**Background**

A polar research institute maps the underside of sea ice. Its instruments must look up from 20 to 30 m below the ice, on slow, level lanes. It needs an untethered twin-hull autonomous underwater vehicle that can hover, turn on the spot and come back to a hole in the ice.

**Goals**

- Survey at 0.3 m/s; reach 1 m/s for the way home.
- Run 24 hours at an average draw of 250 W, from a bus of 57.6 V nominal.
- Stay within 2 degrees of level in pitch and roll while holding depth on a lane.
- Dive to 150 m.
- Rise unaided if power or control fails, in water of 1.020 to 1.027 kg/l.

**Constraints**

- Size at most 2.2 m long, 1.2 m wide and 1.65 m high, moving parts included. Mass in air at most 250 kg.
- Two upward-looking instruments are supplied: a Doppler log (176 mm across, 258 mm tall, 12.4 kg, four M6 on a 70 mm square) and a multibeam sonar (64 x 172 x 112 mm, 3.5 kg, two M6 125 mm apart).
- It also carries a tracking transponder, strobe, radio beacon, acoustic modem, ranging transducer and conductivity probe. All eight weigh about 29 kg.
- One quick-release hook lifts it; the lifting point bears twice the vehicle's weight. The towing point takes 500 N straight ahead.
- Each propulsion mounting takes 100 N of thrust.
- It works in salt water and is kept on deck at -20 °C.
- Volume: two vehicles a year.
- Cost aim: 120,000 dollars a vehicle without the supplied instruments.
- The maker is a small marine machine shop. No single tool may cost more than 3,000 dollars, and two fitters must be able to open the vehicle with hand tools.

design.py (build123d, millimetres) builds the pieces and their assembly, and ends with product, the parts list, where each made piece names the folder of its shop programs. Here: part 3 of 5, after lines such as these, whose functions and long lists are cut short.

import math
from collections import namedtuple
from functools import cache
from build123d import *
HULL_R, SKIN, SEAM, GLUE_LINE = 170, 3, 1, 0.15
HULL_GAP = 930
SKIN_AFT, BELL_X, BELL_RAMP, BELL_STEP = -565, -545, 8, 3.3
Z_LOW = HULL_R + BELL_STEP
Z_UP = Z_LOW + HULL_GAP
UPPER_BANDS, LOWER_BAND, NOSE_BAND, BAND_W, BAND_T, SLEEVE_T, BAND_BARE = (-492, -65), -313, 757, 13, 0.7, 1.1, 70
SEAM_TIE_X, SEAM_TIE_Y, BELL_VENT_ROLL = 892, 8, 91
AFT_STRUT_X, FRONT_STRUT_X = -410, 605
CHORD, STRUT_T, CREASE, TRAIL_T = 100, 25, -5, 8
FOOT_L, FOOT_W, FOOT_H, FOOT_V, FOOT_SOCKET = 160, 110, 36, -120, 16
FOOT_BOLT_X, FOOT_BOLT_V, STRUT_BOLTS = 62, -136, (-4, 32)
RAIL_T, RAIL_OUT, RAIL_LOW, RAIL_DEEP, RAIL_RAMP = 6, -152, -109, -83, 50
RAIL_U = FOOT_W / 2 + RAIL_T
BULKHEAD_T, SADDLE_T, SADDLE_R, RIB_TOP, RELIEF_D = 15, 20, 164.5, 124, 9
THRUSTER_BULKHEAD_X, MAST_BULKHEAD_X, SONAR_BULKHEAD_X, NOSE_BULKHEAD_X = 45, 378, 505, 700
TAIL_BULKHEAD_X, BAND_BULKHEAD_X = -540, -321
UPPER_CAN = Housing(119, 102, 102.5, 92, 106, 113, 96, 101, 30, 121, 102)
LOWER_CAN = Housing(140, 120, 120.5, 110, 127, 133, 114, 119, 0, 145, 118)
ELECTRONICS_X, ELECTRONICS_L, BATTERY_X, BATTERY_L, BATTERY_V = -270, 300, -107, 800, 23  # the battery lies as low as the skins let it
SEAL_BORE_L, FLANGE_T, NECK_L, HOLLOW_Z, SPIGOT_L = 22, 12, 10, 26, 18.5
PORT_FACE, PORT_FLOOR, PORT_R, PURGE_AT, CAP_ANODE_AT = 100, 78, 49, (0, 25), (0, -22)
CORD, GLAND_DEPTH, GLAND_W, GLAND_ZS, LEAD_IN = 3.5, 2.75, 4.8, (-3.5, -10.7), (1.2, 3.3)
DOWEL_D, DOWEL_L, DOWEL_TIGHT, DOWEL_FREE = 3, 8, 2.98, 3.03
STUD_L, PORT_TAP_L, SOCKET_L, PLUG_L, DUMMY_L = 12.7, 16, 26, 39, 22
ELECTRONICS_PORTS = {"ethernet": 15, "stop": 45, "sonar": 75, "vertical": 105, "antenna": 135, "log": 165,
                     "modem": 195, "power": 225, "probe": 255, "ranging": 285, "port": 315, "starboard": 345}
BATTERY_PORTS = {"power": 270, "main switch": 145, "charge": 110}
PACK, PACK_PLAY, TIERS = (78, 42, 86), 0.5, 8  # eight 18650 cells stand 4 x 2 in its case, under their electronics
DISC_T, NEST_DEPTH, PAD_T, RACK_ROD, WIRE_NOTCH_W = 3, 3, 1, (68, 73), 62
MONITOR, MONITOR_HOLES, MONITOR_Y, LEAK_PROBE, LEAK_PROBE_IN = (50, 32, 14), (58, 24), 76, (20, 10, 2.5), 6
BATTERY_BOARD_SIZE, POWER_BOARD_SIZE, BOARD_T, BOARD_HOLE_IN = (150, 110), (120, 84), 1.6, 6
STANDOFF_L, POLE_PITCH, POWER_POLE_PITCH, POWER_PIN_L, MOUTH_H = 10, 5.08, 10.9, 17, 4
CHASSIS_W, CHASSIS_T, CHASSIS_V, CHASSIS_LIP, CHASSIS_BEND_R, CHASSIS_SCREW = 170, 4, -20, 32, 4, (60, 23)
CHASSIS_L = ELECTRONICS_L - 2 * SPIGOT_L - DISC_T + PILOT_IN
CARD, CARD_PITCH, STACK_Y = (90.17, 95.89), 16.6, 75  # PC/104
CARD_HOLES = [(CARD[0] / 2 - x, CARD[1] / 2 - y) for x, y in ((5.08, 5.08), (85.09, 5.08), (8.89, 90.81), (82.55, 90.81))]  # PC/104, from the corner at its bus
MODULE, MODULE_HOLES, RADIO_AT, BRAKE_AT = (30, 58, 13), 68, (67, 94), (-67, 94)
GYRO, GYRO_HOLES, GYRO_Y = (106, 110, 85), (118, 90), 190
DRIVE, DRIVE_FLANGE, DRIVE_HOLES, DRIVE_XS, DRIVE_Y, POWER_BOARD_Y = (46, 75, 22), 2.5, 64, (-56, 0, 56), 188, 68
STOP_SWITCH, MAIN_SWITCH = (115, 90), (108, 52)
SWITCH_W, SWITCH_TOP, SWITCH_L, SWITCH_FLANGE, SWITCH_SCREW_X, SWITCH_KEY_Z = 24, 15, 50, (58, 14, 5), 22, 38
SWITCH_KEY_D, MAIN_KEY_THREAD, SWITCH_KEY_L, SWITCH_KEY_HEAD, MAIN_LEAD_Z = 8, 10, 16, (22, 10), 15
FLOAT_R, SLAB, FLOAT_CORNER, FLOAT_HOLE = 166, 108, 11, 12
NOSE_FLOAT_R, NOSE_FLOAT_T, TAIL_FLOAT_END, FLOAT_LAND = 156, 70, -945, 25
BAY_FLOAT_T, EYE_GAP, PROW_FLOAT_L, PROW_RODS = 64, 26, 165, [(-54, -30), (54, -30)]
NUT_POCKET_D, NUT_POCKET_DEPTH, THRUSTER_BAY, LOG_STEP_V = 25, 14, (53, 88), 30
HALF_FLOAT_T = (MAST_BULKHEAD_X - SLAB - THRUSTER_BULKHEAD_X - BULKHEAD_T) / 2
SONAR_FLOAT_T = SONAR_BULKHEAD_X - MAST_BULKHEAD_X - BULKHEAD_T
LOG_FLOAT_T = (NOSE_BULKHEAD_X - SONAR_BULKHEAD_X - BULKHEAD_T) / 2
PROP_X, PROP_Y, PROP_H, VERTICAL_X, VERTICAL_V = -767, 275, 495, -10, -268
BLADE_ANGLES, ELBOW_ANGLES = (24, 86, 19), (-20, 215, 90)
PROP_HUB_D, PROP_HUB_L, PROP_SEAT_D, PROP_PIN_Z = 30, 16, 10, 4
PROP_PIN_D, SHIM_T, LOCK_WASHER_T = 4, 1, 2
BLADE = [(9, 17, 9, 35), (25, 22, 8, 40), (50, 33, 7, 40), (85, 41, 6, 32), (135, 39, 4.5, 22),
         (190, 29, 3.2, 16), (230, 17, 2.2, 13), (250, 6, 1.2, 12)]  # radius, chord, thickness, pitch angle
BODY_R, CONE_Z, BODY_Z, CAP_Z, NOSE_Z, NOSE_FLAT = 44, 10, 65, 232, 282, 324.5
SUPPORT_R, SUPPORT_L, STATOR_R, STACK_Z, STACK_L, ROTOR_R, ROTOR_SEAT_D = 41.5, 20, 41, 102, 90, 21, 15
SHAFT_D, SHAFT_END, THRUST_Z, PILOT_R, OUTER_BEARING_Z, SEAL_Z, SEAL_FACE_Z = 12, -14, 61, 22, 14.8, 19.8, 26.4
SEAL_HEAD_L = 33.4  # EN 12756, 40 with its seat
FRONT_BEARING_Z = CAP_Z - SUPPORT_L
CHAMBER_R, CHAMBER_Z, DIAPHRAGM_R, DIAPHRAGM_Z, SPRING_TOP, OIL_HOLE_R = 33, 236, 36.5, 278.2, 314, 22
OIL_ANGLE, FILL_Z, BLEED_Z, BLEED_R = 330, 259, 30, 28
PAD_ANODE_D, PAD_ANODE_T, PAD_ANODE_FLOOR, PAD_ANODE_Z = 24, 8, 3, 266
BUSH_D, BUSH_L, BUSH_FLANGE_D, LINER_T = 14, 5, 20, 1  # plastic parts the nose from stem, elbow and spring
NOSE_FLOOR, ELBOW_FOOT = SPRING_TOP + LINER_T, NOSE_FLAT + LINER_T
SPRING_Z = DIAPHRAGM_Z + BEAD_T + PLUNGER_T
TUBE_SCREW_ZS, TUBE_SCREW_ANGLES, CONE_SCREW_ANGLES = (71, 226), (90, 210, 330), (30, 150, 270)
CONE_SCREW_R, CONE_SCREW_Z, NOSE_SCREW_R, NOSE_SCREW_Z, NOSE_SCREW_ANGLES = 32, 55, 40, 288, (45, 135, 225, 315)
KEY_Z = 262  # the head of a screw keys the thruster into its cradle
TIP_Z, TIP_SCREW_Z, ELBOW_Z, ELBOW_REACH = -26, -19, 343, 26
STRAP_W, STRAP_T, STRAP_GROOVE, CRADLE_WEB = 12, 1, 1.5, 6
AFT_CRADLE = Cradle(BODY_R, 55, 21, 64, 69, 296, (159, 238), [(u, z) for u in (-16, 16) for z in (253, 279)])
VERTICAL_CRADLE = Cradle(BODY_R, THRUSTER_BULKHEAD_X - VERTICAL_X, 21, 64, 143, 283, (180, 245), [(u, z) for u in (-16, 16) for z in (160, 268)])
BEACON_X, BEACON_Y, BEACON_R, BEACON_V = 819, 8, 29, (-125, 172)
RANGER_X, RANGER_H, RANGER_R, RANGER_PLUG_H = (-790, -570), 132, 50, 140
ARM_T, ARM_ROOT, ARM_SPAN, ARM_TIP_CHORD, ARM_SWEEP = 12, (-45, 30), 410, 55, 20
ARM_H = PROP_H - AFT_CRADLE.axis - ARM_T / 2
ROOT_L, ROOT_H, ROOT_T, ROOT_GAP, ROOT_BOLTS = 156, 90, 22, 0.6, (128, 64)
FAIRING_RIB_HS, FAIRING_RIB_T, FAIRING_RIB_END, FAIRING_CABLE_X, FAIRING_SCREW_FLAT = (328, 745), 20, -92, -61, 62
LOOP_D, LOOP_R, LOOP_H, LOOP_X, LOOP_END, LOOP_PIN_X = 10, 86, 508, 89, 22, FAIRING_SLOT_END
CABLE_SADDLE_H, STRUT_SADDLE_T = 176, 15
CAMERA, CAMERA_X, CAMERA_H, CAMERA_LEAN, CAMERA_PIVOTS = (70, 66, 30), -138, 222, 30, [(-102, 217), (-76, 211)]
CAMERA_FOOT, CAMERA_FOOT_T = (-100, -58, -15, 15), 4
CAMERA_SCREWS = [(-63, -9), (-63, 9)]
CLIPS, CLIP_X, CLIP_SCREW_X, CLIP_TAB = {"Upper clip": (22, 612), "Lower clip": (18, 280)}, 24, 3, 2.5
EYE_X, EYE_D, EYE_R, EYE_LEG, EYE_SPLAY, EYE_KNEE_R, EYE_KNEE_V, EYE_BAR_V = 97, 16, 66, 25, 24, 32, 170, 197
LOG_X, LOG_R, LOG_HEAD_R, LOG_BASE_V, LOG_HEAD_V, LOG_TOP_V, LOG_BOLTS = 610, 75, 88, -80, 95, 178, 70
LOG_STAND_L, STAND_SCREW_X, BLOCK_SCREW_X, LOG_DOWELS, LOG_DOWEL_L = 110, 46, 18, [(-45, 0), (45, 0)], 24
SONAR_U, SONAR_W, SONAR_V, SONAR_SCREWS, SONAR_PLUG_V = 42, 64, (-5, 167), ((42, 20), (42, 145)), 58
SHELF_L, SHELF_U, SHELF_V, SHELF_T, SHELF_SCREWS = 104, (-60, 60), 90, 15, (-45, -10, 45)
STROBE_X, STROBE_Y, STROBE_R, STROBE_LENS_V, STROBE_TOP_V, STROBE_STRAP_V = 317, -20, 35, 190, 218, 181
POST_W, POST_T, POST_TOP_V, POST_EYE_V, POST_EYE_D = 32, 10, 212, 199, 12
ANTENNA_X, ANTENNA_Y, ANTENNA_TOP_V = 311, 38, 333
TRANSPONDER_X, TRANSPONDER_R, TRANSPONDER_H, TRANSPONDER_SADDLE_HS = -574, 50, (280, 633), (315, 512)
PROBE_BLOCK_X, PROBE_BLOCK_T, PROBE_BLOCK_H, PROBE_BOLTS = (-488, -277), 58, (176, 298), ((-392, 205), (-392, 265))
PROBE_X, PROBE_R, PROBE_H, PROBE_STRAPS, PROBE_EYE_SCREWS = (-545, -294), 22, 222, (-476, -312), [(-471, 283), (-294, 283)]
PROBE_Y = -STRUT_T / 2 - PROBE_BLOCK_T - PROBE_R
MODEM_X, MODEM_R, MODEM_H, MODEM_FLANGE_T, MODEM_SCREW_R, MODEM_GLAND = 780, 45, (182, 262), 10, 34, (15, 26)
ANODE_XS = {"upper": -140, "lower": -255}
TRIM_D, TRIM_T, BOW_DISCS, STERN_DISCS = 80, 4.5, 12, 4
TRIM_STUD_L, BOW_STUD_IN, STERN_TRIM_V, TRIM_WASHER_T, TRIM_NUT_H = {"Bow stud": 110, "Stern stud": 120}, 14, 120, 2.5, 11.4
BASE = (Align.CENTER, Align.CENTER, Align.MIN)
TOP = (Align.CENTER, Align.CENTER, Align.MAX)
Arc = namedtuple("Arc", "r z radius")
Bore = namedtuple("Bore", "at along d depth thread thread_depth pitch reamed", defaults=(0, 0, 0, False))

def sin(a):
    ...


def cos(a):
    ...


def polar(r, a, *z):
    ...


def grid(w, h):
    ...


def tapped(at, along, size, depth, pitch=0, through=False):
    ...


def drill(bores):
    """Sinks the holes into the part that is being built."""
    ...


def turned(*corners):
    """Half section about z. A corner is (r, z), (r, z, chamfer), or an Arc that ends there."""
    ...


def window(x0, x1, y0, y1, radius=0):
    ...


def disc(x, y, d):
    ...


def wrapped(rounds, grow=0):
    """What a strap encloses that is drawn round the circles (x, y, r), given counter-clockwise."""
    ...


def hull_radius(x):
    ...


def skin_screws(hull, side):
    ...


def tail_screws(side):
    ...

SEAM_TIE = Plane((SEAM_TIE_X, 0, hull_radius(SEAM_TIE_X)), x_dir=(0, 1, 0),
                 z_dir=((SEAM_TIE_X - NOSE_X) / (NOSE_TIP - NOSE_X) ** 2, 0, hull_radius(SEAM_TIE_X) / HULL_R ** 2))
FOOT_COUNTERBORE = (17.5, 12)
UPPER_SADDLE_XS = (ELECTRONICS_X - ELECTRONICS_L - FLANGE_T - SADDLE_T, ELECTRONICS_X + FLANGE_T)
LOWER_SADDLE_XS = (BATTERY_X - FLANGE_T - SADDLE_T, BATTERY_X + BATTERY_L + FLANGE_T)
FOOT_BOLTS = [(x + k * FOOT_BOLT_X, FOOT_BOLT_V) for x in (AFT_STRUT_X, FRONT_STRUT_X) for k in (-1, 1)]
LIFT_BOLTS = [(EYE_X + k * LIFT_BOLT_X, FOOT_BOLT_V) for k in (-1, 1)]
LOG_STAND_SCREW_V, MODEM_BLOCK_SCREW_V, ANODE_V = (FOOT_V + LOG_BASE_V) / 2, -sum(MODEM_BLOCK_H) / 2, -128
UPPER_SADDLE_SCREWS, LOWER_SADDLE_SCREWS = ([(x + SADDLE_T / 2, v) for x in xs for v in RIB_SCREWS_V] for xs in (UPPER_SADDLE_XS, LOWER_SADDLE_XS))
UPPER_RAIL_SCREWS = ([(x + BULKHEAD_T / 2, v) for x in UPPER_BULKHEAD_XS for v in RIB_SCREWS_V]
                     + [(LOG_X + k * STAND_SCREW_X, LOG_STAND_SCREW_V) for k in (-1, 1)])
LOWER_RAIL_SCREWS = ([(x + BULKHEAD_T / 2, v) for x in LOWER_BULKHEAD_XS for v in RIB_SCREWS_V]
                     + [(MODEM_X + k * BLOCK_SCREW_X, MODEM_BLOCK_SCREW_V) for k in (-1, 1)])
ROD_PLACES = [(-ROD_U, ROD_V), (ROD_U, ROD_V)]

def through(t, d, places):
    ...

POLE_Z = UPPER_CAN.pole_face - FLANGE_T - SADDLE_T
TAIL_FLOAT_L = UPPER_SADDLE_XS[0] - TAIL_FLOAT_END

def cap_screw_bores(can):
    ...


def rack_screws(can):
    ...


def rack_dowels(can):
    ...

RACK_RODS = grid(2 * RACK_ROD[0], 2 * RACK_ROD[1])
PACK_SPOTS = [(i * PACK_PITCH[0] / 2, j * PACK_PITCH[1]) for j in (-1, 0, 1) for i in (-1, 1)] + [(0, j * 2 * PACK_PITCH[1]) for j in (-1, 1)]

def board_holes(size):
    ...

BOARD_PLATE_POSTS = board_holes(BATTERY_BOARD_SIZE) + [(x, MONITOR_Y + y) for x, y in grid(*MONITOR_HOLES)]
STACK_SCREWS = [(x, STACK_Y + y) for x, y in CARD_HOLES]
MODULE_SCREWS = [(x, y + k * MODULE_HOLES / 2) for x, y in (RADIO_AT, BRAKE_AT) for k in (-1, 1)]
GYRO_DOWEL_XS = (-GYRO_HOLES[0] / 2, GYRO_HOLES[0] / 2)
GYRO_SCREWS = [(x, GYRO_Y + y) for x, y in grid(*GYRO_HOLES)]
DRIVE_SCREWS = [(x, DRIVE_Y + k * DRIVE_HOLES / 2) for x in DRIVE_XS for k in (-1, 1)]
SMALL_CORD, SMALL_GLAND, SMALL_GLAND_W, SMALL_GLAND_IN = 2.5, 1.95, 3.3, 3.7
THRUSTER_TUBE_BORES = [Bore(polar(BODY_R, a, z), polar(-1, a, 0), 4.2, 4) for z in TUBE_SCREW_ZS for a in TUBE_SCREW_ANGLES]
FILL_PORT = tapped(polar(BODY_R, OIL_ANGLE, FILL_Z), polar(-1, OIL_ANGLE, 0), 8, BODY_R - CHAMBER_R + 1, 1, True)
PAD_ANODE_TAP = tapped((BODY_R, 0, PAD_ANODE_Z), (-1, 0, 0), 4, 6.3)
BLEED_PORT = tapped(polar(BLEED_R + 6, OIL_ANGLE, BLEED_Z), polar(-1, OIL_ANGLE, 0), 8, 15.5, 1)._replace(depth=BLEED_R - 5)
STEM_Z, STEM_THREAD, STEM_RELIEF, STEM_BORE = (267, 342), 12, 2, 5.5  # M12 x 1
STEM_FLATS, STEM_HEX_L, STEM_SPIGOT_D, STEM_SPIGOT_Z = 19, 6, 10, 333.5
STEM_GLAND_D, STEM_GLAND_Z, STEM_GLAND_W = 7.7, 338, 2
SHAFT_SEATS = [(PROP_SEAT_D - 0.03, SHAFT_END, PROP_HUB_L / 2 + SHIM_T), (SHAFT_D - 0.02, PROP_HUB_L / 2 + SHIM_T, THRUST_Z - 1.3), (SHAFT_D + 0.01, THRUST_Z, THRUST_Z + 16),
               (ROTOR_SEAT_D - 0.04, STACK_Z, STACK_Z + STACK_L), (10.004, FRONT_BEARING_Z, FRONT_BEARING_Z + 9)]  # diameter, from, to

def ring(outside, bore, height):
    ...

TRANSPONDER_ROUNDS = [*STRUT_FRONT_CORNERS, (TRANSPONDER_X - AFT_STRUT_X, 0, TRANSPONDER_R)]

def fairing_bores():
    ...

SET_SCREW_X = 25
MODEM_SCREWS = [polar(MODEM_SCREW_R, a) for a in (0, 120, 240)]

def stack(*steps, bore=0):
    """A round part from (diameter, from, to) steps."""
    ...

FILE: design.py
def p_clip(size):
    """In the aft strut's frame: a loop on the port face, with its tab aft."""
    with BuildPart() as clip:
        with BuildSketch():
            add([disc(*clip_middle(size), size + 4), window(CLIP_SCREW_X - 7, CLIP_X, STRUT_T / 2, STRUT_T / 2 + CLIP_TAB)])
            add(disc(*clip_middle(size), size), mode=Mode.SUBTRACT)
        extrude(amount=6.5, both=True)
        drill([Bore((CLIP_SCREW_X, STRUT_T / 2, 0), (0, 1, 0), 5.3, CLIP_TAB)])
    return clip.part


def clip_middle(size):
    return CLIP_X, STRUT_T / 2 + size / 2 + 2.2


def set_screw(d, length):
    with BuildPart() as screw:
        revolve(turned((0, -length), (d / 2, -length, 0.6), (d / 2, 0), (0, 0)), Axis.Z)
        with BuildSketch():
            RegularPolygon(d / 4, 6, major_radius=False)
        extrude(amount=-0.6 * d, mode=Mode.SUBTRACT)
    return screw.part


def make_shaft_clip():
    with BuildPart() as clip:
        with BuildSketch():
            Circle(10)
            Circle(5, mode=Mode.SUBTRACT)
            Polygon((0, 0), (10, -8), (10, 8), align=None, mode=Mode.SUBTRACT)
        extrude(amount=1.2)
    return clip.part


def strap(rounds, width=STRAP_W, t=STRAP_T, lock=None):
    """A hose clamp or tie drawn round the circles; lock is the angle of its worm housing on the largest."""
    with BuildPart() as band:
        extrude(wrapped(rounds, t), width / 2, both=True)
        extrude(wrapped(rounds), width, both=True, mode=Mode.SUBTRACT)
        if lock is not None:
            x, y, r = max(rounds, key=lambda c: c[2])
            with Locations(Location((x, y, 0), (0, 0, lock)) * Pos(r + t / 2 + 3.5, 0)):
                Box(7, 18, width)
    return band.part


def cradle_strap(spec, lock):
    """It passes under the cradle, and over the shoulders of one that is wider than what it holds."""
    levels = [spec.height - spec.axis] * (spec.width > 2 * spec.r) + [STRAP_GROOVE - spec.axis]
    return strap([(0, 0, spec.r), *((-spec.width / 2, y, 0) for y in levels), *((spec.width / 2, y, 0) for y in levels[::-1])], lock=lock)


def make_rope():
    with BuildPart() as rope:
        add(strap(TRANSPONDER_ROUNDS, 7, 7))
        fillet([e for f in rope.faces().filter_by(Plane.XY) for e in f.outer_wire().edges()], 3.4)
    return rope.part


def band_section(x, inner, outer):
    aft, fore = (hull_radius(x + k * BAND_W / 2) + 0.2 for k in (-1, 1))
    return turned((aft + inner, -BAND_W / 2), (aft + outer, -BAND_W / 2), (fore + outer, BAND_W / 2), (fore + inner, BAND_W / 2))


def hull_band(x):
    """A long hose clamp with its worm housing; z runs forward."""
    with BuildPart() as band:
        revolve(band_section(x, 0, BAND_T), Axis.Z)
        with Locations((0, hull_radius(x - BAND_W / 2) + 4.4, 0)):
            Box(24, 8, BAND_W)
            Cylinder(4, 34, rotation=(0, 90, 0))
    return band.part


def band_sleeve(x):
    """It leaves the band bare on both sides of the worm."""
    with BuildPart() as sleeve:
        revolve(Rot(0, 0, 90 + BAND_BARE / 2) * band_section(x, BAND_T, BAND_T + SLEEVE_T), Axis.Z, 360 - BAND_BARE)
    return sleeve.part


def make_seam_tie():
    """Draws the two noses together; z = 0 is the skin's surface."""
    with BuildPart() as tie:
        with BuildSketch(Plane.XZ):
            add(window(-SEAM_TIE_Y, SEAM_TIE_Y, -SKIN - 1.4, 1, 1.5))
            add(window(1 - SEAM_TIE_Y, SEAM_TIE_Y - 1, -SKIN - 0.4, 0, 0.5), mode=Mode.SUBTRACT)
        extrude(amount=1.25, both=True)
        Box(6, 6, 6, align=BASE)
    return tie.part


CAMERA_PLANE = Plane((CAMERA_X, 0, CAMERA_H), x_dir=(0, -1, 0), z_dir=(-cos(CAMERA_LEAN), 0, sin(CAMERA_LEAN)))


def make_camera():
    """In the front strut's frame; it looks aft and up, at the vertical propeller."""
    width, height, depth = CAMERA
    with BuildPart() as camera:
        with BuildSketch(CAMERA_PLANE):
            RectangleRounded(width, height, 8)
        extrude(amount=depth / 2, both=True)
        fillet([e for f in camera.faces().filter_by(CAMERA_PLANE) for e in f.edges()], 3)
        extrude(CAMERA_PLANE * disc(-10, 6, 36), depth / 2 + 11)
        with Locations(CAMERA_PLANE * Pos(width / 2, 12, -4) * Rot(0, 90, 0), CAMERA_PLANE * Pos(18, height / 2) * Rot(90, 0, 0)):
            Cylinder(6, 8)
    return camera.part


def make_camera_mount():
    """A foot on the cable saddle, and two pivots with thumb screws."""
    foot, back = CABLE_SADDLE_H + STRUT_SADDLE_T, CAMERA_PLANE.offset(-CAMERA[2] / 2)
    links = [(back.origin.X, back.origin.Z), *CAMERA_PIVOTS, (CAMERA_PIVOTS[-1][0], foot + 8)]
    with BuildPart() as mount:
        with BuildSketch(Plane.XZ):
            for a, b in zip(links, links[1:]):
                SlotCenterPoint((Vector(a) + Vector(b)) / 2, a, 13)
        extrude(amount=7, both=True)
        split(bisect_by=back, keep=Keep.BOTTOM)
        extrude(Plane.XY.offset(foot) * window(*CAMERA_FOOT, 4), CAMERA_FOOT_T)
        for x, h in CAMERA_PIVOTS:
            extrude(Plane.XZ * disc(x, h, 7), 20)
            extrude(Plane.XZ.offset(20) * disc(x, h, 14), 12)
        drill([Bore((*p, foot), (0, 0, 1), 3.8, CAMERA_FOOT_T) for p in CAMERA_SCREWS])
    return mount.part


def make_propeller():
    with BuildPart() as blade:
        for r, chord, thickness, pitch in BLADE:
            with BuildSketch(Plane.YZ.offset(r)):
                with BuildLine():
                    for k in (1, -1):
                        ThreePointArc(polar(k * chord / 2, pitch), polar(k * thickness / 2, pitch + 90), polar(-k * chord / 2, pitch))
                make_face()
        loft()
    with BuildPart() as propeller:
        Cylinder(PROP_HUB_D / 2, PROP_HUB_L)
        with PolarLocations(0, 3):
            add(blade.part)
        Hole(PROP_SEAT_D / 2)
        with Locations((0, 0, PROP_PIN_Z - PROP_PIN_D / 2 - 0.3)):
            Box(22.6, PROP_PIN_D + 0.1, PROP_HUB_L, align=BASE, mode=Mode.SUBTRACT)
    return propeller.part


def make_port_propeller():
    """Left-handed: it turns against the starboard one, so that their torques cancel."""
    with BuildPart() as propeller:
        add(make_propeller())
        mirror(about=Plane.XZ, mode=Mode.REPLACE)
    return propeller.part


def make_stator():
    return stack((2 * STATOR_R - 0.08, STACK_Z, STACK_Z + STACK_L), (74, STACK_Z - 10, STACK_Z + STACK_L + 10), bore=2 * ROTOR_R + 1)


def make_rotor():
    with BuildPart() as rotor:
        revolve(turned((ROTOR_SEAT_D / 2, STACK_Z, 0.5), (ROTOR_R, STACK_Z), (ROTOR_R, STACK_Z + STACK_L), (ROTOR_SEAT_D / 2, STACK_Z + STACK_L)), Axis.Z)
    return rotor.part


def make_seal_seat():
    with BuildPart() as seat:
        revolve(turned((9, SEAL_Z), (11.55, SEAL_Z, 0.4), (11.55, SEAL_FACE_Z), (6.5, SEAL_FACE_Z), (6.5, SEAL_Z + 1), (9, SEAL_Z + 1)), Axis.Z)
    return seat.part


def make_seal_head():
    end = SEAL_FACE_Z + SEAL_HEAD_L
    return stack((18, SEAL_FACE_Z, SEAL_FACE_Z + 2), (22, SEAL_FACE_Z + 2, SEAL_FACE_Z + 8), (18, SEAL_FACE_Z + 8, end - 8), (22, end - 8, end), bore=SHAFT_SEATS[1][0] - 0.03)


ELBOW_TAP_L = 10


def make_elbow():
    with BuildPart() as elbow:
        with BuildSketch(Plane.XY.offset(ELBOW_FOOT)):
            RegularPolygon(8.5, 6, major_radius=False)
        extrude(amount=ELBOW_TAP_L)
        with Locations((0, 0, ELBOW_Z)):
            Box(17, 17, 17)
        with Locations(Plane((0, 0, ELBOW_Z), z_dir=(1, 0, 0))):
            Cylinder(7, ELBOW_REACH, align=BASE)
        tap = ELBOW_FOOT + ELBOW_TAP_L
        revolve(turned((0, ELBOW_FOOT), (STEM_THREAD / 2, ELBOW_FOOT), (STEM_THREAD / 2, tap), (STEM_SPIGOT_D / 2 + 0.5, tap), (STEM_SPIGOT_D / 2, tap + 1.5),
                       (STEM_SPIGOT_D / 2, STEM_Z[1] + 1), (0, STEM_Z[1] + 1)), Axis.Z, mode=Mode.SUBTRACT)
    return elbow.part


def make_stem_bush():
    return stack((BUSH_FLANGE_D, 0, LINER_T), (BUSH_D - 0.1, LINER_T - BUSH_L, 0), bore=STEM_THREAD + 0.1)


def make_fill_valve():
    """Its ball lies shut on its seat."""
    with BuildPart() as valve:
        add(set_screw(8, 10))
        with Locations((0, 0, -7)):
            Cylinder(1, 20, mode=Mode.SUBTRACT)
            Sphere(1.9)
    return valve.part

def make_thruster_anode():
    """Cast hollow to lie on the thruster; z = 0 is the thruster's surface under its screw."""
    with BuildPart() as anode:
        revolve(turned((2.25, -3), (PAD_ANODE_D / 2, -3), (PAD_ANODE_D / 2, PAD_ANODE_T, 2), (4.5, PAD_ANODE_T), (4.5, PAD_ANODE_FLOOR), (2.25, PAD_ANODE_FLOOR)), Axis.Z)
        with Locations((0, 0, -BODY_R)):
            Cylinder(BODY_R, 2 * PAD_ANODE_D, rotation=(0, 90, 0), mode=Mode.SUBTRACT)
    return anode.part


def make_socket(size):
    """Bulkhead connector with an O-ring under its hexagon; z = 0 is the cap's face."""
    with BuildPart() as socket:
        add(stack((size.stud, -STUD_L, 0), (size.sleeve, 0, SOCKET_L)))
        with BuildSketch():
            RegularPolygon(size.flats / 2, 6, major_radius=False)
        extrude(amount=8)
    return socket.part


PURGE_THREAD_L, GAUGE_L, GAUGE_THREAD_L, ANODE_T, CAP_ANODE, CAP_ANODE_STUD = 12, 74, 14, 10, (20, 30), 10


def make_purge_plug():
    with BuildPart() as plug:
        add(stack((8, -PURGE_THREAD_L, 0), (14, 0, 6)))
        with BuildSketch(Plane.XY.offset(6)):
            RegularPolygon(2.5, 6, major_radius=False)
        extrude(amount=-4, mode=Mode.SUBTRACT)
    return plug.part


def make_depth_gauge():
    return stack((35, -GAUGE_L, 0), (10, 0, GAUGE_THREAD_L))


def make_anode():
    return ring(40, 6, ANODE_T)


def make_cap_anode():
    with BuildPart() as anode:
        revolve(turned((0, -CAP_ANODE_STUD), (3, -CAP_ANODE_STUD, 0.5), (3, 0), (CAP_ANODE[0] / 2, 0), (CAP_ANODE[0] / 2, CAP_ANODE[1], 2), (0, CAP_ANODE[1])), Axis.Z)
    return anode.part


def make_trim_weight():
    with BuildPart() as weight:
        revolve(turned((5.25, 0), (TRIM_D / 2, 0, 0.8), (TRIM_D / 2, TRIM_T, 0.8), (5.25, TRIM_T)), Axis.Z)
    return weight.part


def make_plug(size, length=PLUG_L):
    r = size.plug_d / 2
    with BuildPart() as plug:
        revolve(turned((size.sleeve / 2, 10), (r, 10, 1), (r, SOCKET_L + 14, 2), (r - 3, SOCKET_L + 14), (r - 4.5, SOCKET_L + length), (0, SOCKET_L + length), (0, SOCKET_L), (size.sleeve / 2, SOCKET_L)), Axis.Z)
    return plug.part


def make_pack():
    with BuildPart() as pack:
        with BuildSketch():
            RectangleRounded(*PACK[:2], 6)
        extrude(amount=PACK[2])
    return pack.part


def make_card():
    """A PC/104 card on its spacers, with its bus connector and parts."""
    with BuildPart() as card:
        with Locations(*CARD_HOLES):
            Cylinder(3, CARD_PITCH, align=BASE)
        with Locations((0, 0, CARD_PITCH)):
            Box(*CARD, 1.6, align=TOP)
            with Locations((0, 41)):
                Box(66, 10, CARD_PITCH - 1, align=TOP)
            with Locations((0, -43)):
                Box(66, 10, 10, align=TOP)
            with Locations((-18, 0), (18, 0)):
                Box(26, 40, 8, align=TOP)
        with Locations(*CARD_HOLES):
            Hole(1.6)
    return card.part


def flanged_unit(body, flange, holes, d, bores=()):
    with BuildPart() as unit:
        Box(*body, align=BASE)
        chamfer(unit.edges().group_by(Axis.Z)[-1], 3)
        Box(*flange, align=BASE)
        with Locations(*holes):
            Hole(d / 2)
        drill(bores)
    return unit.part


def make_gyro():
    return flanged_unit(GYRO, (GYRO_HOLES[0] + 12, GYRO[1], 5), grid(*GYRO_HOLES), 4.5, through(5, DOWEL_FREE, [(x, 0) for x in GYRO_DOWEL_XS]))


def make_motor_drive():
    return flanged_unit((DRIVE[0], DRIVE_HOLES - 9, DRIVE[2]), (*DRIVE[:2], DRIVE_FLANGE), [(0, k * DRIVE_HOLES / 2) for k in (-1, 1)], 3.4)


def make_module():
    """The radio and the brake resistor have cases of one size."""
    return flanged_unit(MODULE, (MODULE[0], MODULE_HOLES + 10, DRIVE_FLANGE), [(0, k * MODULE_HOLES / 2) for k in (-1, 1)], 3.4)


def make_battery_monitor():
    return flanged_unit(MONITOR, (MONITOR_HOLES[0] + 8, MONITOR[1], BOARD_T), grid(*MONITOR_HOLES), 3.2)


def make_leak_probe():
    with BuildPart() as probe:
        Box(*LEAK_PROBE, align=BASE)
    return probe.part


STOP_KEYHOLE = Bore((0, SWITCH_TOP, SWITCH_KEY_Z), (0, -1, 0), SWITCH_KEY_D + 0.4, SWITCH_KEY_L + 1)
MAIN_KEYHOLE = tapped(STOP_KEYHOLE.at, STOP_KEYHOLE.along, MAIN_KEY_THREAD, SWITCH_KEY_L + 2, 1, True)


def magnet_switch(keyhole):
    """Its contact is potted, and is closed only while the key is in; z = 0 lies on the rib, and y points out of the hull."""
    with BuildPart() as switch:
        extrude(window(-SWITCH_W / 2, SWITCH_W / 2, -SWITCH_FLANGE[1] / 2, SWITCH_TOP, 3), SWITCH_L)
        Box(*SWITCH_FLANGE, align=BASE)
        drill(through(SWITCH_FLANGE[2], 3.8, [(k * SWITCH_SCREW_X, 0) for k in (-1, 1)]) + [keyhole])
    return switch.part


def magnet_key(d):
    head, height = SWITCH_KEY_HEAD
    with BuildPart() as key:
        revolve(turned((0, -SWITCH_KEY_L), (d / 2, -SWITCH_KEY_L, 1), (d / 2, 0), (head / 2, 0, 1), (head / 2, height, 2), (0, height)), Axis.Z)
    return key.part


LOG_PLUG = (LOG_X - 66, -60, -10)
LOG_BORES = [tapped((*p, LOG_BASE_V), (0, 0, 1), 6, 12) for p in grid(LOG_BOLTS, LOG_BOLTS)]


def make_doppler_log():
    """Four transducer faces lean 30 degrees from the top."""
    with BuildPart() as log:
        revolve(turned((0, LOG_BASE_V), (LOG_R, LOG_BASE_V), (LOG_R, LOG_HEAD_V), (LOG_HEAD_R, LOG_HEAD_V), (LOG_HEAD_R, LOG_TOP_V - 42), (45, LOG_TOP_V), (0, LOG_TOP_V)), Axis.Z)
        for a in range(0, 360, 90):
            face = Plane(polar(50, a, LOG_TOP_V - 19), z_dir=polar(sin(30), a, cos(30)))
            split(bisect_by=face, keep=Keep.BOTTOM)
        for a in range(0, 360, 90):
            with Locations(Plane(polar(48, a, LOG_TOP_V - 19 + 2 * math.tan(math.radians(30))), z_dir=polar(sin(30), a, cos(30)))):
                Cylinder(27, 3)
        with Locations((LOG_PLUG[0] - LOG_X, *LOG_PLUG[1:])):
            Cylinder(9, 45, align=TOP)
            with Locations(Location((8, 8, -35), (0, 0, 45))):
                Box(26, 16, 18)
        drill(LOG_BORES + [Bore((*p, LOG_BASE_V), (0, 0, 1), 5.98, LOG_DOWEL_L / 2) for p in LOG_DOWELS])
    return log.part


SONAR_BORES = [tapped((*p, SONAR_FLOAT_T), (0, 0, -1), 6, 14) for p in SONAR_SCREWS]
SONAR_PLUG_L = 45


def make_sonar():
    """In the hull's cross section, z forward from the mast bulkhead."""
    with BuildPart() as sonar:
        extrude(window(SONAR_U - SONAR_W / 2, SONAR_U + SONAR_W / 2, *SONAR_V, 4), SONAR_FLOAT_T)
        with Locations((SONAR_U, SONAR_PLUG_V, 0)):
            Cylinder(9, SONAR_PLUG_L, align=TOP)
        drill(SONAR_BORES)
    return sonar.part


def make_strobe():
    return stack((2 * STROBE_R, SHELF_V, STROBE_LENS_V))


def make_strobe_strap():
    return strap([(0, 0, STROBE_R), *[(STROBE_R + POST_T, k * POST_W / 2, 0) for k in (-1, 1)]], 8)


def make_strobe_lens():
    with BuildPart() as lens:
        revolve(turned((0, STROBE_LENS_V), (STROBE_R, STROBE_LENS_V), (STROBE_R, STROBE_TOP_V, 3), (STROBE_R - 8, STROBE_TOP_V), (STROBE_R - 9, STROBE_TOP_V - 2), (0, STROBE_TOP_V - 2)), Axis.Z)
    return lens.part


ANTENNA_STUD = 28


def make_antenna():
    with BuildPart() as antenna:
        revolve(turned((0, SHELF_V - ANTENNA_STUD), (5, SHELF_V - ANTENNA_STUD), (5, SHELF_V), (11, SHELF_V), (11, 185), (7.5, 195), (7.5, ANTENNA_TOP_V, 3), (0, ANTENNA_TOP_V)), Axis.Z)
    return antenna.part


BEACON_PLUG_V = -176


def make_beacon():
    low, top = BEACON_V
    with BuildPart() as beacon:
        revolve(turned((0, BEACON_PLUG_V), (9, BEACON_PLUG_V), (9, low), (BEACON_R, low, 12), (BEACON_R, top - 40), (BEACON_R - 4, top - 40), (BEACON_R - 4, top - 14),
                       (BEACON_R, top - 12), (BEACON_R, top), (BEACON_R - 5, top), (BEACON_R - 5, top - 5), (11, top - 5), Arc(0, top + 2, -12)), Axis.Z)
    return beacon.part


TRANSPONDER_PLUG = Plane((0, 0, TRANSPONDER_H[0] - 16), z_dir=(-1, -0.9, -0.25))


def make_transponder():
    low, top = TRANSPONDER_H
    collar = TRANSPONDER_SADDLE_HS[1] + STRUT_SADDLE_T
    with BuildPart() as transponder:
        revolve(turned((0, low - 28), (30, low - 28, 6), (30, low), (TRANSPONDER_R, low, 3), (TRANSPONDER_R, collar), (54, collar), (54, collar + 42, 4), (44, collar + 42), (44, collar + 52),
                       (46, collar + 52), (46, top, 5), (6, top), Arc(0, top + 3, -7.5)), Axis.Z)
        with Locations(TRANSPONDER_PLUG):
            Cylinder(11, 60, align=BASE)
            Cylinder(6, 100, align=BASE)
            with Locations((0, 0, 80)):
                Cylinder(9, 55, align=BASE)
    return transponder.part


PROBE_PLUG_L = 35


def make_probe():
    """Conductivity and temperature probe with its guards; its axis is x."""
    with BuildPart() as probe:
        with BuildSketch(Plane.YZ.offset(PROBE_X[0])):
            Circle(PROBE_R)
        extrude(amount=PROBE_X[1] - PROBE_X[0])
        with BuildSketch(Plane.YZ.offset(PROBE_X[0])):
            Circle(9)
        extrude(amount=-PROBE_PLUG_L)
        extrude(Plane.YZ.offset(PROBE_X[0] + 22) * disc(0, 0, 2 * PROBE_R + 4), 16)
        for x0, x1, top, holes in ((-452, -349, 62, (-438, -404, -371)), (-302, -247, 68, (-274,))):
            with BuildSketch(Plane.XZ):
                add(window(x0, x1, 15, top, 3))
                with Locations(*[(x, 39) for x in holes]):
                    Circle(10, mode=Mode.SUBTRACT)
            extrude(amount=15, both=True)
    return probe.part


def make_probe_strap():
    near, far = -STRUT_T / 2 - PROBE_BLOCK_T, -STRUT_T / 2
    low, high = PROBE_BLOCK_H
    return strap([(far, low, 0), (far, high, 0), (near, high, 0), (PROBE_Y, PROBE_H, PROBE_R), (near, low, 0)])


RANGER_PLUG_L, RANGER_PORT, RANGER_PORT_D = 48, (-712, 100), 12  # its oil plug on the starboard side: x, roll


def make_ranging_transducer():
    with BuildPart() as ranger:
        revolve(turned((0, RANGER_X[0]), (12, RANGER_X[0]), Arc(RANGER_R, RANGER_X[0] + 38, -38), (RANGER_R, RANGER_X[1], 3), (0, RANGER_X[1])), Axis.Z)
        with Locations((0, RANGER_PLUG_H - RANGER_H, RANGER_X[1])):
            Cylinder(9, RANGER_PLUG_L, align=BASE)
        x, roll = RANGER_PORT
        with BuildSketch(Plane(polar(RANGER_R + 1, 90 + roll, x), z_dir=polar(-1, 90 + roll, 0))):
            Circle(RANGER_PORT_D / 2)
            Circle(RANGER_PORT_D / 2 - 2, mode=Mode.SUBTRACT)
        extrude(amount=3, mode=Mode.SUBTRACT)
    return ranger.part


MODEM_BORES = [tapped((*p, MODEM_H[0]), (0, 0, 1), 5, 12) for p in MODEM_SCREWS]


def make_modem_transducer():
    low, top = MODEM_H
    with BuildPart() as modem:
        revolve(turned((0, low), (MODEM_R, low), (MODEM_R, low + 18), (MODEM_R - 1, low + 18), (MODEM_R - 1, low + 26), (MODEM_R, low + 26), (MODEM_R, top - 8),
                       Arc(MODEM_R - 8, top, -8), (8, top), Arc(0, top + 4, -10)), Axis.Z)
        with Locations((*MODEM_GLAND, low)):
            Cylinder(6, MODEM_FLANGE_T, align=TOP)
        drill(MODEM_BORES)
    return modem.part


# ---------------------------------------------------------------- places

def frame(origin, z, x=None):
    return Location(Plane(origin, x_dir=x, z_dir=z))


def upper(x):
    """The upper hull's cross section at x: u, v, forward."""
    return frame((x, 0, Z_UP), (1, 0, 0), (0, 1, 0))


def lower(x):
    return frame((x, 0, Z_LOW), (1, 0, 0), (0, -1, 0))


def turned_over(t):
    return Pos(0, 0, t) * Rot(0, 180, 0)


def head_at(at, along, sunk_by=0):
    """A screw that goes in at a point."""
    return frame(Vector(at) + Vector(along).normalized() * sunk_by, -Vector(along))


def pair(place, t):
    return [place, place * turned_over(t)]


def on_rails(hull, spots):
    return [hull(x) * head_at((k * RAIL_U, v, 0), (-k, 0, 0)) for x, v in spots for k in (-1, 1)]


def on_thrusters(*places):
    return [thruster * place for thruster in THRUSTERS for place in places]


def on_rotors(*places):
    return [thruster * Rot(0, 0, angle) * place for thruster, angle in zip(THRUSTERS, BLADE_ANGLES) for place in places]


def up(z):
    return Pos(0, 0, z)


FLIP = Rot(180, 0, 0)
UPPER_AXIS, LOWER_AXIS = up(Z_UP), up(Z_LOW)
AFT_STRUT, FRONT_STRUT = Pos(AFT_STRUT_X, 0, Z_LOW), Pos(FRONT_STRUT_X, 0, Z_LOW)
THRUSTERS = [frame((PROP_X, k * PROP_Y, Z_LOW + PROP_H), (1, 0, 0), (0, 1, 0)) for k in (-1, 1)] + [frame((VERTICAL_X, 0, Z_UP + VERTICAL_V), (0, 0, 1), (0, 1, 0))]
ELBOWS = [thruster * Rot(0, 0, angle) for thruster, angle in zip(THRUSTERS, ELBOW_ANGLES)]
ELECTRONICS, BATTERY = upper(ELECTRONICS_X), lower(BATTERY_X) * Pos(0, BATTERY_V) * Rot(0, 180, 0)
DOMES = [ELECTRONICS * turned_over(-ELECTRONICS_L), BATTERY * turned_over(-BATTERY_L)]
CAPS = [(ELECTRONICS, UPPER_CAN), (DOMES[0], UPPER_CAN), (BATTERY, LOWER_CAN), (DOMES[1], LOWER_CAN)]
ELECTRONICS_PORT, BATTERY_PORT = ({name: cap * Pos(polar(PORT_R, a, PORT_FACE)) for name, a in ports.items()} for cap, ports in ((ELECTRONICS, ELECTRONICS_PORTS), (BATTERY, BATTERY_PORTS)))
PLUGGED_PORTS = [*(place for name, place in ELECTRONICS_PORT.items() if name not in ("antenna", "power")), BATTERY_PORT["main switch"]]
SWITCHES = [rib_face * Rot(0, 0, a - 90) * Pos(0, r) for rib_face, (r, a) in ((upper(UPPER_SADDLE_XS[1] + SADDLE_T), STOP_SWITCH), (lower(BAND_BULKHEAD_X + BULKHEAD_T), MAIN_SWITCH))]
SWITCH_KEYS = [switch * head_at((0, SWITCH_TOP, SWITCH_KEY_Z), (0, -1, 0)) for switch in SWITCHES]
CHASSIS = ELECTRONICS * frame((0, CHASSIS_V, -SPIGOT_L - DISC_T), (0, 1, 0), (1, 0, 0))
POWER_BOARD = CHASSIS * Pos(0, POWER_BOARD_Y, CHASSIS_T - STANDOFF_L) * Rot(0, 180, 0)
TIER_ZS = [-SPIGOT_L - (k + 1) * (DISC_T + PAD_T + PACK[2]) for k in range(TIERS)]
RACK_END = TIER_ZS[-1] - DISC_T
BOARD_PLATE = BATTERY * up(RACK_END) * Rot(0, 180, 0)
BATTERY_BOARD = BOARD_PLATE * up(STANDOFF_L)
BOARD_POSTS = [board * Pos(*p) for board, places in ((POWER_BOARD, board_holes(POWER_BOARD_SIZE)), (BATTERY_BOARD, BOARD_PLATE_POSTS)) for p in places]
FEET = [strut_at * place for strut_at in (AFT_STRUT, FRONT_STRUT) for place in (up(-FOOT_V), up(HULL_GAP + FOOT_V) * FLIP)]
ARMS = [AFT_STRUT * up(ARM_H) * turn for turn in (FLIP, Rot())]
EYE, LOG, MODEM = Pos(EYE_X, 0, Z_UP), Pos(LOG_X, 0, Z_UP), Pos(MODEM_X, 0, Z_LOW)
STROBE, ANTENNA = Pos(STROBE_X, STROBE_Y, Z_UP), Pos(ANTENNA_X, ANTENNA_Y, Z_UP)
BEACON = frame((BEACON_X, BEACON_Y, Z_UP), (0, 0, 1), (0, -1, 0))
RANGER = frame((0, 0, Z_LOW + RANGER_H), (1, 0, 0), (0, 1, 0))
PROBE_BLOCK = frame((0, -STRUT_T / 2, Z_LOW), (0, -1, 0), (1, 0, 0))
TAIL_FLOAT = upper(UPPER_SADDLE_XS[0]) * Rot(0, 180, 0)
PROW_X = NOSE_BULKHEAD_X + BULKHEAD_T + NOSE_FLOAT_T
UPPER_RING_X = UPPER_SADDLE_XS[0] + SADDLE_T

# The bow's discs lie on the battery's dome. The stern's stud is clamped in the tail bulkhead by two nuts, and its discs lie on a washer behind them
STERN_CLAMPS = [lower(x) * Pos(0, STERN_TRIM_V) * turn for x, turn in ((TAIL_BULKHEAD_X + BULKHEAD_T, Rot()), (TAIL_BULKHEAD_X, FLIP))]
BOW_TRIM, STERN_TRIM = DOMES[1] * up(LOWER_CAN.pole_face), STERN_CLAMPS[1] * up(2 * TRIM_WASHER_T + TRIM_NUT_H)
TRIM_STACKS = ((BOW_TRIM, BOW_DISCS), (STERN_TRIM, STERN_DISCS))
TRIM_CLAMPS = STERN_CLAMPS + [seat * up(count * TRIM_T) for seat, count in TRIM_STACKS]

# Tie rods: hull, aft face and forward face of what they draw together, length
ROD_RUNS = {"Electronics rod": (upper, UPPER_SADDLE_XS[0], UPPER_SADDLE_XS[1] + SADDLE_T + SLAB + BAY_FLOAT_T - NUT_POCKET_DEPTH, 545),
            "Fore rod": (upper, THRUSTER_BULKHEAD_X - SLAB + NUT_POCKET_DEPTH, PROW_X, 858),
            "Stern rod": (lower, TAIL_BULKHEAD_X, BAND_BULKHEAD_X + BULKHEAD_T, 257),
            "Battery rod": (lower, LOWER_SADDLE_XS[0], LOWER_SADDLE_XS[1] + SADDLE_T, 890)}
ROD_ENDS = [hull(x) * Pos(*p) * turn for hull, a, b, _ in ROD_RUNS.values() for x, turn in ((a, FLIP), (b, Rot())) for p in ROD_PLACES]
ROD_ENDS += [TAIL_FLOAT * up(TAIL_FLOAT_L)]
ROD_ENDS += [upper(x) * Pos(*p) * turn for x, turn in ((NOSE_BULKHEAD_X, FLIP), (PROW_X + PROW_FLOAT_L, Rot())) for p in PROW_RODS]
ROD_ENDS += [lower(x) * Pos(*p) * turn for x, turn in ((TAIL_BULKHEAD_X + BULKHEAD_T, Rot()), (BAND_BULKHEAD_X, FLIP)) for p in ROD_PLACES]  # the stern rods also hold their bulkheads apart
# Bore, cord, and the root of the groove that it sits on; the piston rings are stretched by 2 to 3 %
O_RINGS = {"Cap O-ring": (195, CORD, 2 * (UPPER_CAN.seal_r - GLAND_DEPTH)), "Battery O-ring": (230, CORD, 2 * (LOWER_CAN.seal_r - GLAND_DEPTH)),
           "Support O-ring": (77, SMALL_CORD, 2 * (SUPPORT_R - SMALL_GLAND)), "Cone O-ring": (44, 2, 44), "Stem O-ring": (7.5, 1.5, STEM_GLAND_D)}
WASHER_T, TAIL_ROD_L, PROW_ROD_L, RACK_ROD_L = 3, 275, 274, 745
SADDLE_SCREWS = on_rails(upper, UPPER_SADDLE_SCREWS) + on_rails(lower, LOWER_SADDLE_SCREWS)

AT = {
    "Upper skin starboard": [UPPER_AXIS], "Upper skin port": [UPPER_AXIS], "Lower skin starboard": [LOWER_AXIS], "Lower skin port": [LOWER_AXIS],
    "Tail starboard": [UPPER_AXIS], "Tail port": [UPPER_AXIS],
    **dict.fromkeys(("Hull band", "Hull sleeve"), [*(upper(x) for x in UPPER_BANDS), lower(LOWER_BAND) * Rot(0, 0, 140)]),
    **dict.fromkeys(("Nose band", "Nose sleeve"), [lower(NOSE_BAND) * Rot(0, 0, 100)]), "Seam tie": [UPPER_AXIS * Location(SEAM_TIE)],
    "Skin screw": [axis * head_at(*s, -0.15) for hull, axis in (("upper", UPPER_AXIS), ("lower", LOWER_AXIS)) for k in (-1, 1) for s in skin_screws(hull, k)],
    "Tail screw": [UPPER_AXIS * head_at(*s, -0.15) for k in (-1, 1) for s in tail_screws(k)],
    "Tail insert": [UPPER_AXIS * head_at(*s, BELL_STEP) for k in (-1, 1) for s in tail_screws(k)],
    "Aft strut": [AFT_STRUT], "Front strut": [FRONT_STRUT], "Strut foot": FEET,
    "Strut bolt": [foot * head_at((x, 0, FOOT_COUNTERBORE[1]), (0, 0, 1)) for foot in FEET for x in STRUT_BOLTS],
    "Upper rail": [frame((0, y, Z_UP), (0, -1, 0), (1, 0, 0)) for y in (-FOOT_W / 2, RAIL_U)],
    "Lower rail": [frame((0, y, Z_LOW), (0, 1, 0), (1, 0, 0)) for y in (-RAIL_U, FOOT_W / 2)],
    "Foot bolt": on_rails(upper, FOOT_BOLTS) + on_rails(lower, FOOT_BOLTS), "Lift bolt": on_rails(upper, LIFT_BOLTS),
    "Rib screw": on_rails(upper, UPPER_RAIL_SCREWS) + on_rails(lower, LOWER_RAIL_SCREWS),
    "Saddle screw": SADDLE_SCREWS, "Saddle insert": [p * up(-RAIL_T) for p in SADDLE_SCREWS],
    "Anode": [hull(ANODE_XS[name]) * head_at((k * FOOT_W / 2, ANODE_V, 0), (k, 0, 0)) for name, hull in (("upper", upper), ("lower", lower)) for k in (-1, 1)],
    "Anode screw": on_rails(upper, [(ANODE_XS["upper"], ANODE_V)]) + on_rails(lower, [(ANODE_XS["lower"], ANODE_V)]),
    "Bow stud": [BOW_TRIM * up(TRIM_STUD_L["Bow stud"] - BOW_STUD_IN)], "Stern stud": [STERN_CLAMPS[0] * up(TRIM_WASHER_T + TRIM_NUT_H + 3)],
    "Trim weight": [seat * up(k * TRIM_T) for seat, count in TRIM_STACKS for k in range(count)],
    "Trim washer": [*TRIM_CLAMPS, STERN_TRIM * up(-TRIM_WASHER_T)], "Trim nut": [p * up(TRIM_WASHER_T) for p in TRIM_CLAMPS],
    **{name: [hull(aft), hull(fore) * turned_over(SADDLE_T)] for name, hull, (aft, fore) in (("Saddle", upper, UPPER_SADDLE_XS), ("Battery saddle", lower, LOWER_SADDLE_XS))},
    "Thruster bulkhead": [upper(THRUSTER_BULKHEAD_X)], "Mast bulkhead": [upper(MAST_BULKHEAD_X)], "Sonar bulkhead": [upper(SONAR_BULKHEAD_X)],
    "Nose bulkhead": [upper(NOSE_BULKHEAD_X)], "Tail bulkhead": [lower(TAIL_BULKHEAD_X)], "Band bulkhead": [lower(BAND_BULKHEAD_X)],
    "Lap float": [upper(UPPER_RING_X)], "Ring float": [upper(UPPER_RING_X + k * SLAB) for k in (1, 2)],
    "Cheek float": pair(upper(UPPER_SADDLE_XS[1] + SADDLE_T), SLAB), "Bay float": pair(upper(UPPER_SADDLE_XS[1] + SADDLE_T + SLAB), BAY_FLOAT_T),
    "Thruster float": [upper(THRUSTER_BULKHEAD_X - SLAB)],
    "Half float": pair(upper(THRUSTER_BULKHEAD_X + BULKHEAD_T), HALF_FLOAT_T),
    "Window float": [upper(THRUSTER_BULKHEAD_X + BULKHEAD_T + HALF_FLOAT_T)],
    "Mast float": [upper(MAST_BULKHEAD_X - SLAB)], "Sonar float": [upper(MAST_BULKHEAD_X + BULKHEAD_T)],
    "Log float": [p for k in range(2) for p in pair(upper(SONAR_BULKHEAD_X + BULKHEAD_T + k * LOG_FLOAT_T), LOG_FLOAT_T)],
    "Nose float": [upper(NOSE_BULKHEAD_X + BULKHEAD_T)], "Tail float": [TAIL_FLOAT], "Prow float": [upper(PROW_X)],
    "Prow rod": [upper((NOSE_BULKHEAD_X + PROW_X + PROW_FLOAT_L + PROW_ROD_L) / 2) * Pos(*p) for p in PROW_RODS],
    **{name: [hull((a + b + length) / 2) * Pos(*p) for p in ROD_PLACES] for name, (hull, a, b, length) in ROD_RUNS.items()},
    "Tail rod": [TAIL_FLOAT * up(POLE_Z - 9 + TAIL_ROD_L)],
    "Broad washer": ROD_ENDS, "Rod nut": [p * up(WASHER_T) for p in ROD_ENDS],
    "Electronics tube": [ELECTRONICS], "Battery tube": [BATTERY], "Electronics cap": [ELECTRONICS], "Battery cap": [BATTERY], "Dome cap": DOMES[:1], "Battery dome": DOMES[1:],
    **{name: [cap * up(z - GLAND_W / 2) for cap, _ in caps for z in GLAND_ZS] for name, caps in (("Cap O-ring", CAPS[:2]), ("Battery O-ring", CAPS[2:]))},
    "Cap screw": [cap * head_at(b.at, b.along) for cap, can in CAPS for b in cap_screw_bores(can)],
    "Socket": [*PLUGGED_PORTS, BATTERY_PORT["charge"]], "Plug": PLUGGED_PORTS, "Dummy plug": [BATTERY_PORT["charge"]],
    **dict.fromkeys(("Power socket", "Power plug"), [ELECTRONICS_PORT["power"], BATTERY_PORT["power"]]), **dict.fromkeys(("Coax socket", "Coax plug"), [ELECTRONICS_PORT["antenna"]]),
    **{name: [cap * Pos(*at, PORT_FACE) for cap in (ELECTRONICS, BATTERY)] for name, at in (("Purge plug", PURGE_AT), ("Cap anode", CAP_ANODE_AT))},
    "Depth gauge": [ELECTRONICS * up(PORT_FLOOR)],
    "Magnet switch": SWITCHES[:1], "Magnet key": SWITCH_KEYS[:1], "Main switch": SWITCHES[1:], "Main key": SWITCH_KEYS[1:],
    "Switch screw": [switch * Pos(k * SWITCH_SCREW_X, 0, SWITCH_FLANGE[2]) for switch in SWITCHES for k in (-1, 1)],
    "Rack dowel": [cap * Pos(*p, -SPIGOT_L - DISC_T) for cap, can in CAPS[::2] for p in rack_dowels(can)],
    "Rack screw": [cap * Pos(*p, -SPIGOT_L - DISC_T) * FLIP for cap, can in CAPS[::2] for p in rack_screws(can)],
    "Rack plate": [BATTERY * up(-SPIGOT_L - DISC_T)], "Rack disc": [BATTERY * up(z - DISC_T) for z in TIER_ZS],
    "Rack pad": [BATTERY * up(z + PACK[2]) for z in TIER_ZS], "Battery pack": [BATTERY * Pos(*p, z) for z in TIER_ZS for p in PACK_SPOTS],
    "Rack rod": [BATTERY * Pos(*p, (RACK_END - DISC_T - SPIGOT_L + RACK_ROD_L) / 2) for p in RACK_RODS],
    "Rack nut": [BATTERY * Pos(*p, z) * turn for z, turn in ((-SPIGOT_L, Rot()), (RACK_END - DISC_T, FLIP)) for p in RACK_RODS],
    "Board plate": [BOARD_PLATE], "Battery board": [BATTERY_BOARD], "Power board": [POWER_BOARD], "Battery monitor": [BATTERY_BOARD * Pos(0, MONITOR_Y)],
    "Standoff": [p * up(-STANDOFF_L) for p in BOARD_POSTS], "Board screw": [p * up(BOARD_T) for p in BOARD_POSTS],
    "Leak probe": [ELECTRONICS * Pos(0, LEAK_PROBE_IN - UPPER_CAN.disc_r, -SPIGOT_L - DISC_T) * FLIP, BOARD_PLATE * Pos(0, LOWER_CAN.disc_r - LEAK_PROBE_IN)],
    "Chassis": [CHASSIS], "Chassis plate": [ELECTRONICS * up(-SPIGOT_L - DISC_T)], "Chassis pilot": [ELECTRONICS * up(-SPIGOT_L - 2 * DISC_T - CHASSIS_L)],
    "Radio": [CHASSIS * Pos(*RADIO_AT, CHASSIS_T)], "Brake resistor": [CHASSIS * Pos(*BRAKE_AT, CHASSIS_T)],
    "Module screw": [CHASSIS * Pos(*p, CHASSIS_T + DRIVE_FLANGE) for p in MODULE_SCREWS],
    **{name: [CHASSIS * Pos(x, GYRO_Y)] for name, x in zip(("Gyro dowel", "Diamond pin"), GYRO_DOWEL_XS)},
    "Chassis screw": [CHASSIS * head_at((k * CHASSIS_SCREW[0], y, CHASSIS_SCREW[1]), (0, way, 0), -DISC_T) for y, way in ((0, 1), (CHASSIS_L, -1)) for k in (-1, 1)],
    **{name: [CHASSIS * Pos(0, STACK_Y, CHASSIS_T + k * CARD_PITCH)] for k, name in enumerate(("Converter card", "Computer card", "Modem card", "Serial card"))},
    "Stack screw": [CHASSIS * Pos(*p, CHASSIS_T + 4 * CARD_PITCH) for p in STACK_SCREWS],
    "Gyro nut": [CHASSIS * Pos(*p) * FLIP for p in GYRO_SCREWS], "Gyro": [CHASSIS * Pos(0, GYRO_Y, CHASSIS_T)], "Gyro screw": [CHASSIS * Pos(*p, CHASSIS_T + 5) for p in GYRO_SCREWS],
    "Motor drive": [CHASSIS * Pos(x, DRIVE_Y) * FLIP for x in DRIVE_XS], "Drive screw": [CHASSIS * Pos(*p, -DRIVE_FLANGE) * FLIP for p in DRIVE_SCREWS],
    **{name: THRUSTERS for name in ("Thruster tube", "Rear support", "Front support", "Output cone", "Thruster nose", "Stator", "Seal seat", "Lead stem", "Plunger", "Diaphragm")},
    **{name: on_rotors(Pos()) for name in ("Shaft", "Rotor", "Seal head", "Tip cone")}, "Propeller": on_rotors(Pos())[::2], "Port propeller": on_rotors(Pos())[1:2],
    "Thrust bearing outer": on_thrusters(up(THRUST_Z), up(THRUST_Z + 8)), "Thrust bearing inner": on_thrusters(up(THRUST_Z), up(THRUST_Z + 8)),
    "Front bearing outer": on_thrusters(up(FRONT_BEARING_Z)), "Front bearing inner": on_thrusters(up(FRONT_BEARING_Z)),
    "Sea bearing outer": on_thrusters(up(OUTER_BEARING_Z)), "Sea bearing inner": on_thrusters(up(OUTER_BEARING_Z)),
    "Shaft clip": on_thrusters(up(THRUST_Z - 1.2)), "Drive pin": on_rotors(frame((-11, 0, PROP_PIN_Z), (1, 0, 0))),

    "Hub shim": on_rotors(up(PROP_HUB_L / 2)), "Lock washer": on_rotors(up(TIP_SCREW_Z) * FLIP), "Tip screw": on_rotors(up(TIP_SCREW_Z - LOCK_WASHER_T) * FLIP),
    "Support O-ring": on_thrusters(up(BODY_Z + SUPPORT_L - SMALL_GLAND_IN - SMALL_GLAND_W / 2), up(FRONT_BEARING_Z + SMALL_GLAND_IN + SMALL_GLAND_W / 2)),
    "Cone O-ring": on_thrusters(up(BODY_Z - 0.78)), "Stem O-ring": on_thrusters(up(STEM_GLAND_Z + STEM_GLAND_W / 2)),
    "Tube screw": on_thrusters(*(head_at(b.at, b.along) for b in THRUSTER_TUBE_BORES)),
    "Cone screw": on_thrusters(*(Pos(polar(CONE_SCREW_R, a, CONE_SCREW_Z)) * FLIP for a in CONE_SCREW_ANGLES)),
    "Nose screw": on_thrusters(*(Pos(polar(NOSE_SCREW_R, a, NOSE_SCREW_Z)) for a in NOSE_SCREW_ANGLES)),
    "Fill valve": on_thrusters(head_at(FILL_PORT.at, FILL_PORT.along, 0.5)), "Bleed plug": on_thrusters(head_at(polar(BLEED_R, OIL_ANGLE, BLEED_Z), BLEED_PORT.along)),
    "Thruster anode": on_thrusters(frame(PAD_ANODE_TAP.at, (1, 0, 0), (0, 0, 1))), "Zinc screw": on_thrusters(head_at(PAD_ANODE_TAP.at, PAD_ANODE_TAP.along, -PAD_ANODE_FLOOR)),
    "Stem bush": on_thrusters(up(NOSE_FLOOR) * FLIP, up(NOSE_FLAT)), "Spring liner": on_thrusters(up(SPRING_TOP)), "Key screw": on_thrusters(head_at((0, -BODY_R, KEY_Z), (0, 1, 0))),
    "Compensator spring": on_thrusters(up(SPRING_Z)),
    "Stem washer": on_thrusters(up(DIAPHRAGM_Z) * FLIP), "Stem nut": on_thrusters(up(DIAPHRAGM_Z - 2.5) * FLIP), "Elbow": ELBOWS,
    "Aft cradle": THRUSTERS[:2], "Vertical cradle": THRUSTERS[2:],
    "Thruster clamp": [thruster * up(z) for thruster, spec in zip(THRUSTERS, (AFT_CRADLE, AFT_CRADLE, VERTICAL_CRADLE)) for z in spec.straps],
    "Cradle bolt": [thruster * head_at((u, CRADLE_WEB - AFT_CRADLE.axis, z), (0, -1, 0)) for thruster in THRUSTERS[:2] for u, z in AFT_CRADLE.screws],
    "Cradle nut": [thruster * head_at((u, -ARM_T - AFT_CRADLE.axis, z), (0, 1, 0)) for thruster in THRUSTERS[:2] for u, z in AFT_CRADLE.screws],
    "Cradle screw": [THRUSTERS[2] * head_at((u, CRADLE_WEB - VERTICAL_CRADLE.axis, z), (0, -1, 0)) for u, z in VERTICAL_CRADLE.screws],
    "Thruster arm": ARMS, "Arm root": [arm * Rot(-90, 0, 0) for arm in ARMS],
    "Root bolt": [ARMS[1] * head_at((x, -ROOT_T, z), (0, 1, 0)) for x, z in grid(*ROOT_BOLTS)],
    "Root nut": [ARMS[1] * head_at((x, ROOT_T, z), (0, -1, 0)) for x, z in grid(*ROOT_BOLTS)],
    "Strut fairing": [FRONT_STRUT], "Fairing rib": [FRONT_STRUT * up(h - FAIRING_RIB_T / 2) for h in FAIRING_RIB_HS],
    "Rib set screw": [FRONT_STRUT * head_at((SET_SCREW_X, STRUT_T / 2 + 12, h), (0, -1, 0)) for h in FAIRING_RIB_HS],
    "Fairing screw": [FRONT_STRUT * head_at(b.at, b.along) for b in fairing_bores()],
    "Tow loop": [FRONT_STRUT * up(LOOP_H)], "Loop pin": [FRONT_STRUT * head_at((LOOP_PIN_X, 12, LOOP_H + k * LOOP_R), (0, 1, 0)) for k in (-1, 1)],
    "Cable saddle": [FRONT_STRUT * up(CABLE_SADDLE_H)], "Saddle clamp": [FRONT_STRUT * up(CABLE_SADDLE_H + STRUT_SADDLE_T / 2)],
    "Camera": [FRONT_STRUT], "Camera mount": [FRONT_STRUT], "Camera screw": [FRONT_STRUT * Pos(*p, CABLE_SADDLE_H + STRUT_SADDLE_T + CAMERA_FOOT_T) for p in CAMERA_SCREWS],
    **{name: [AFT_STRUT * up(h)] for name, (_, h) in CLIPS.items()},
    "Clip screw": [AFT_STRUT * head_at((CLIP_SCREW_X, STRUT_T / 2 + CLIP_TAB, h), (0, -1, 0)) for _, h in CLIPS.values()],
    "Lifting eye": [EYE], "Eye bar": [EYE * up(EYE_BAR_V)], "Lift block": [EYE * up(FOOT_BOLT_V)],
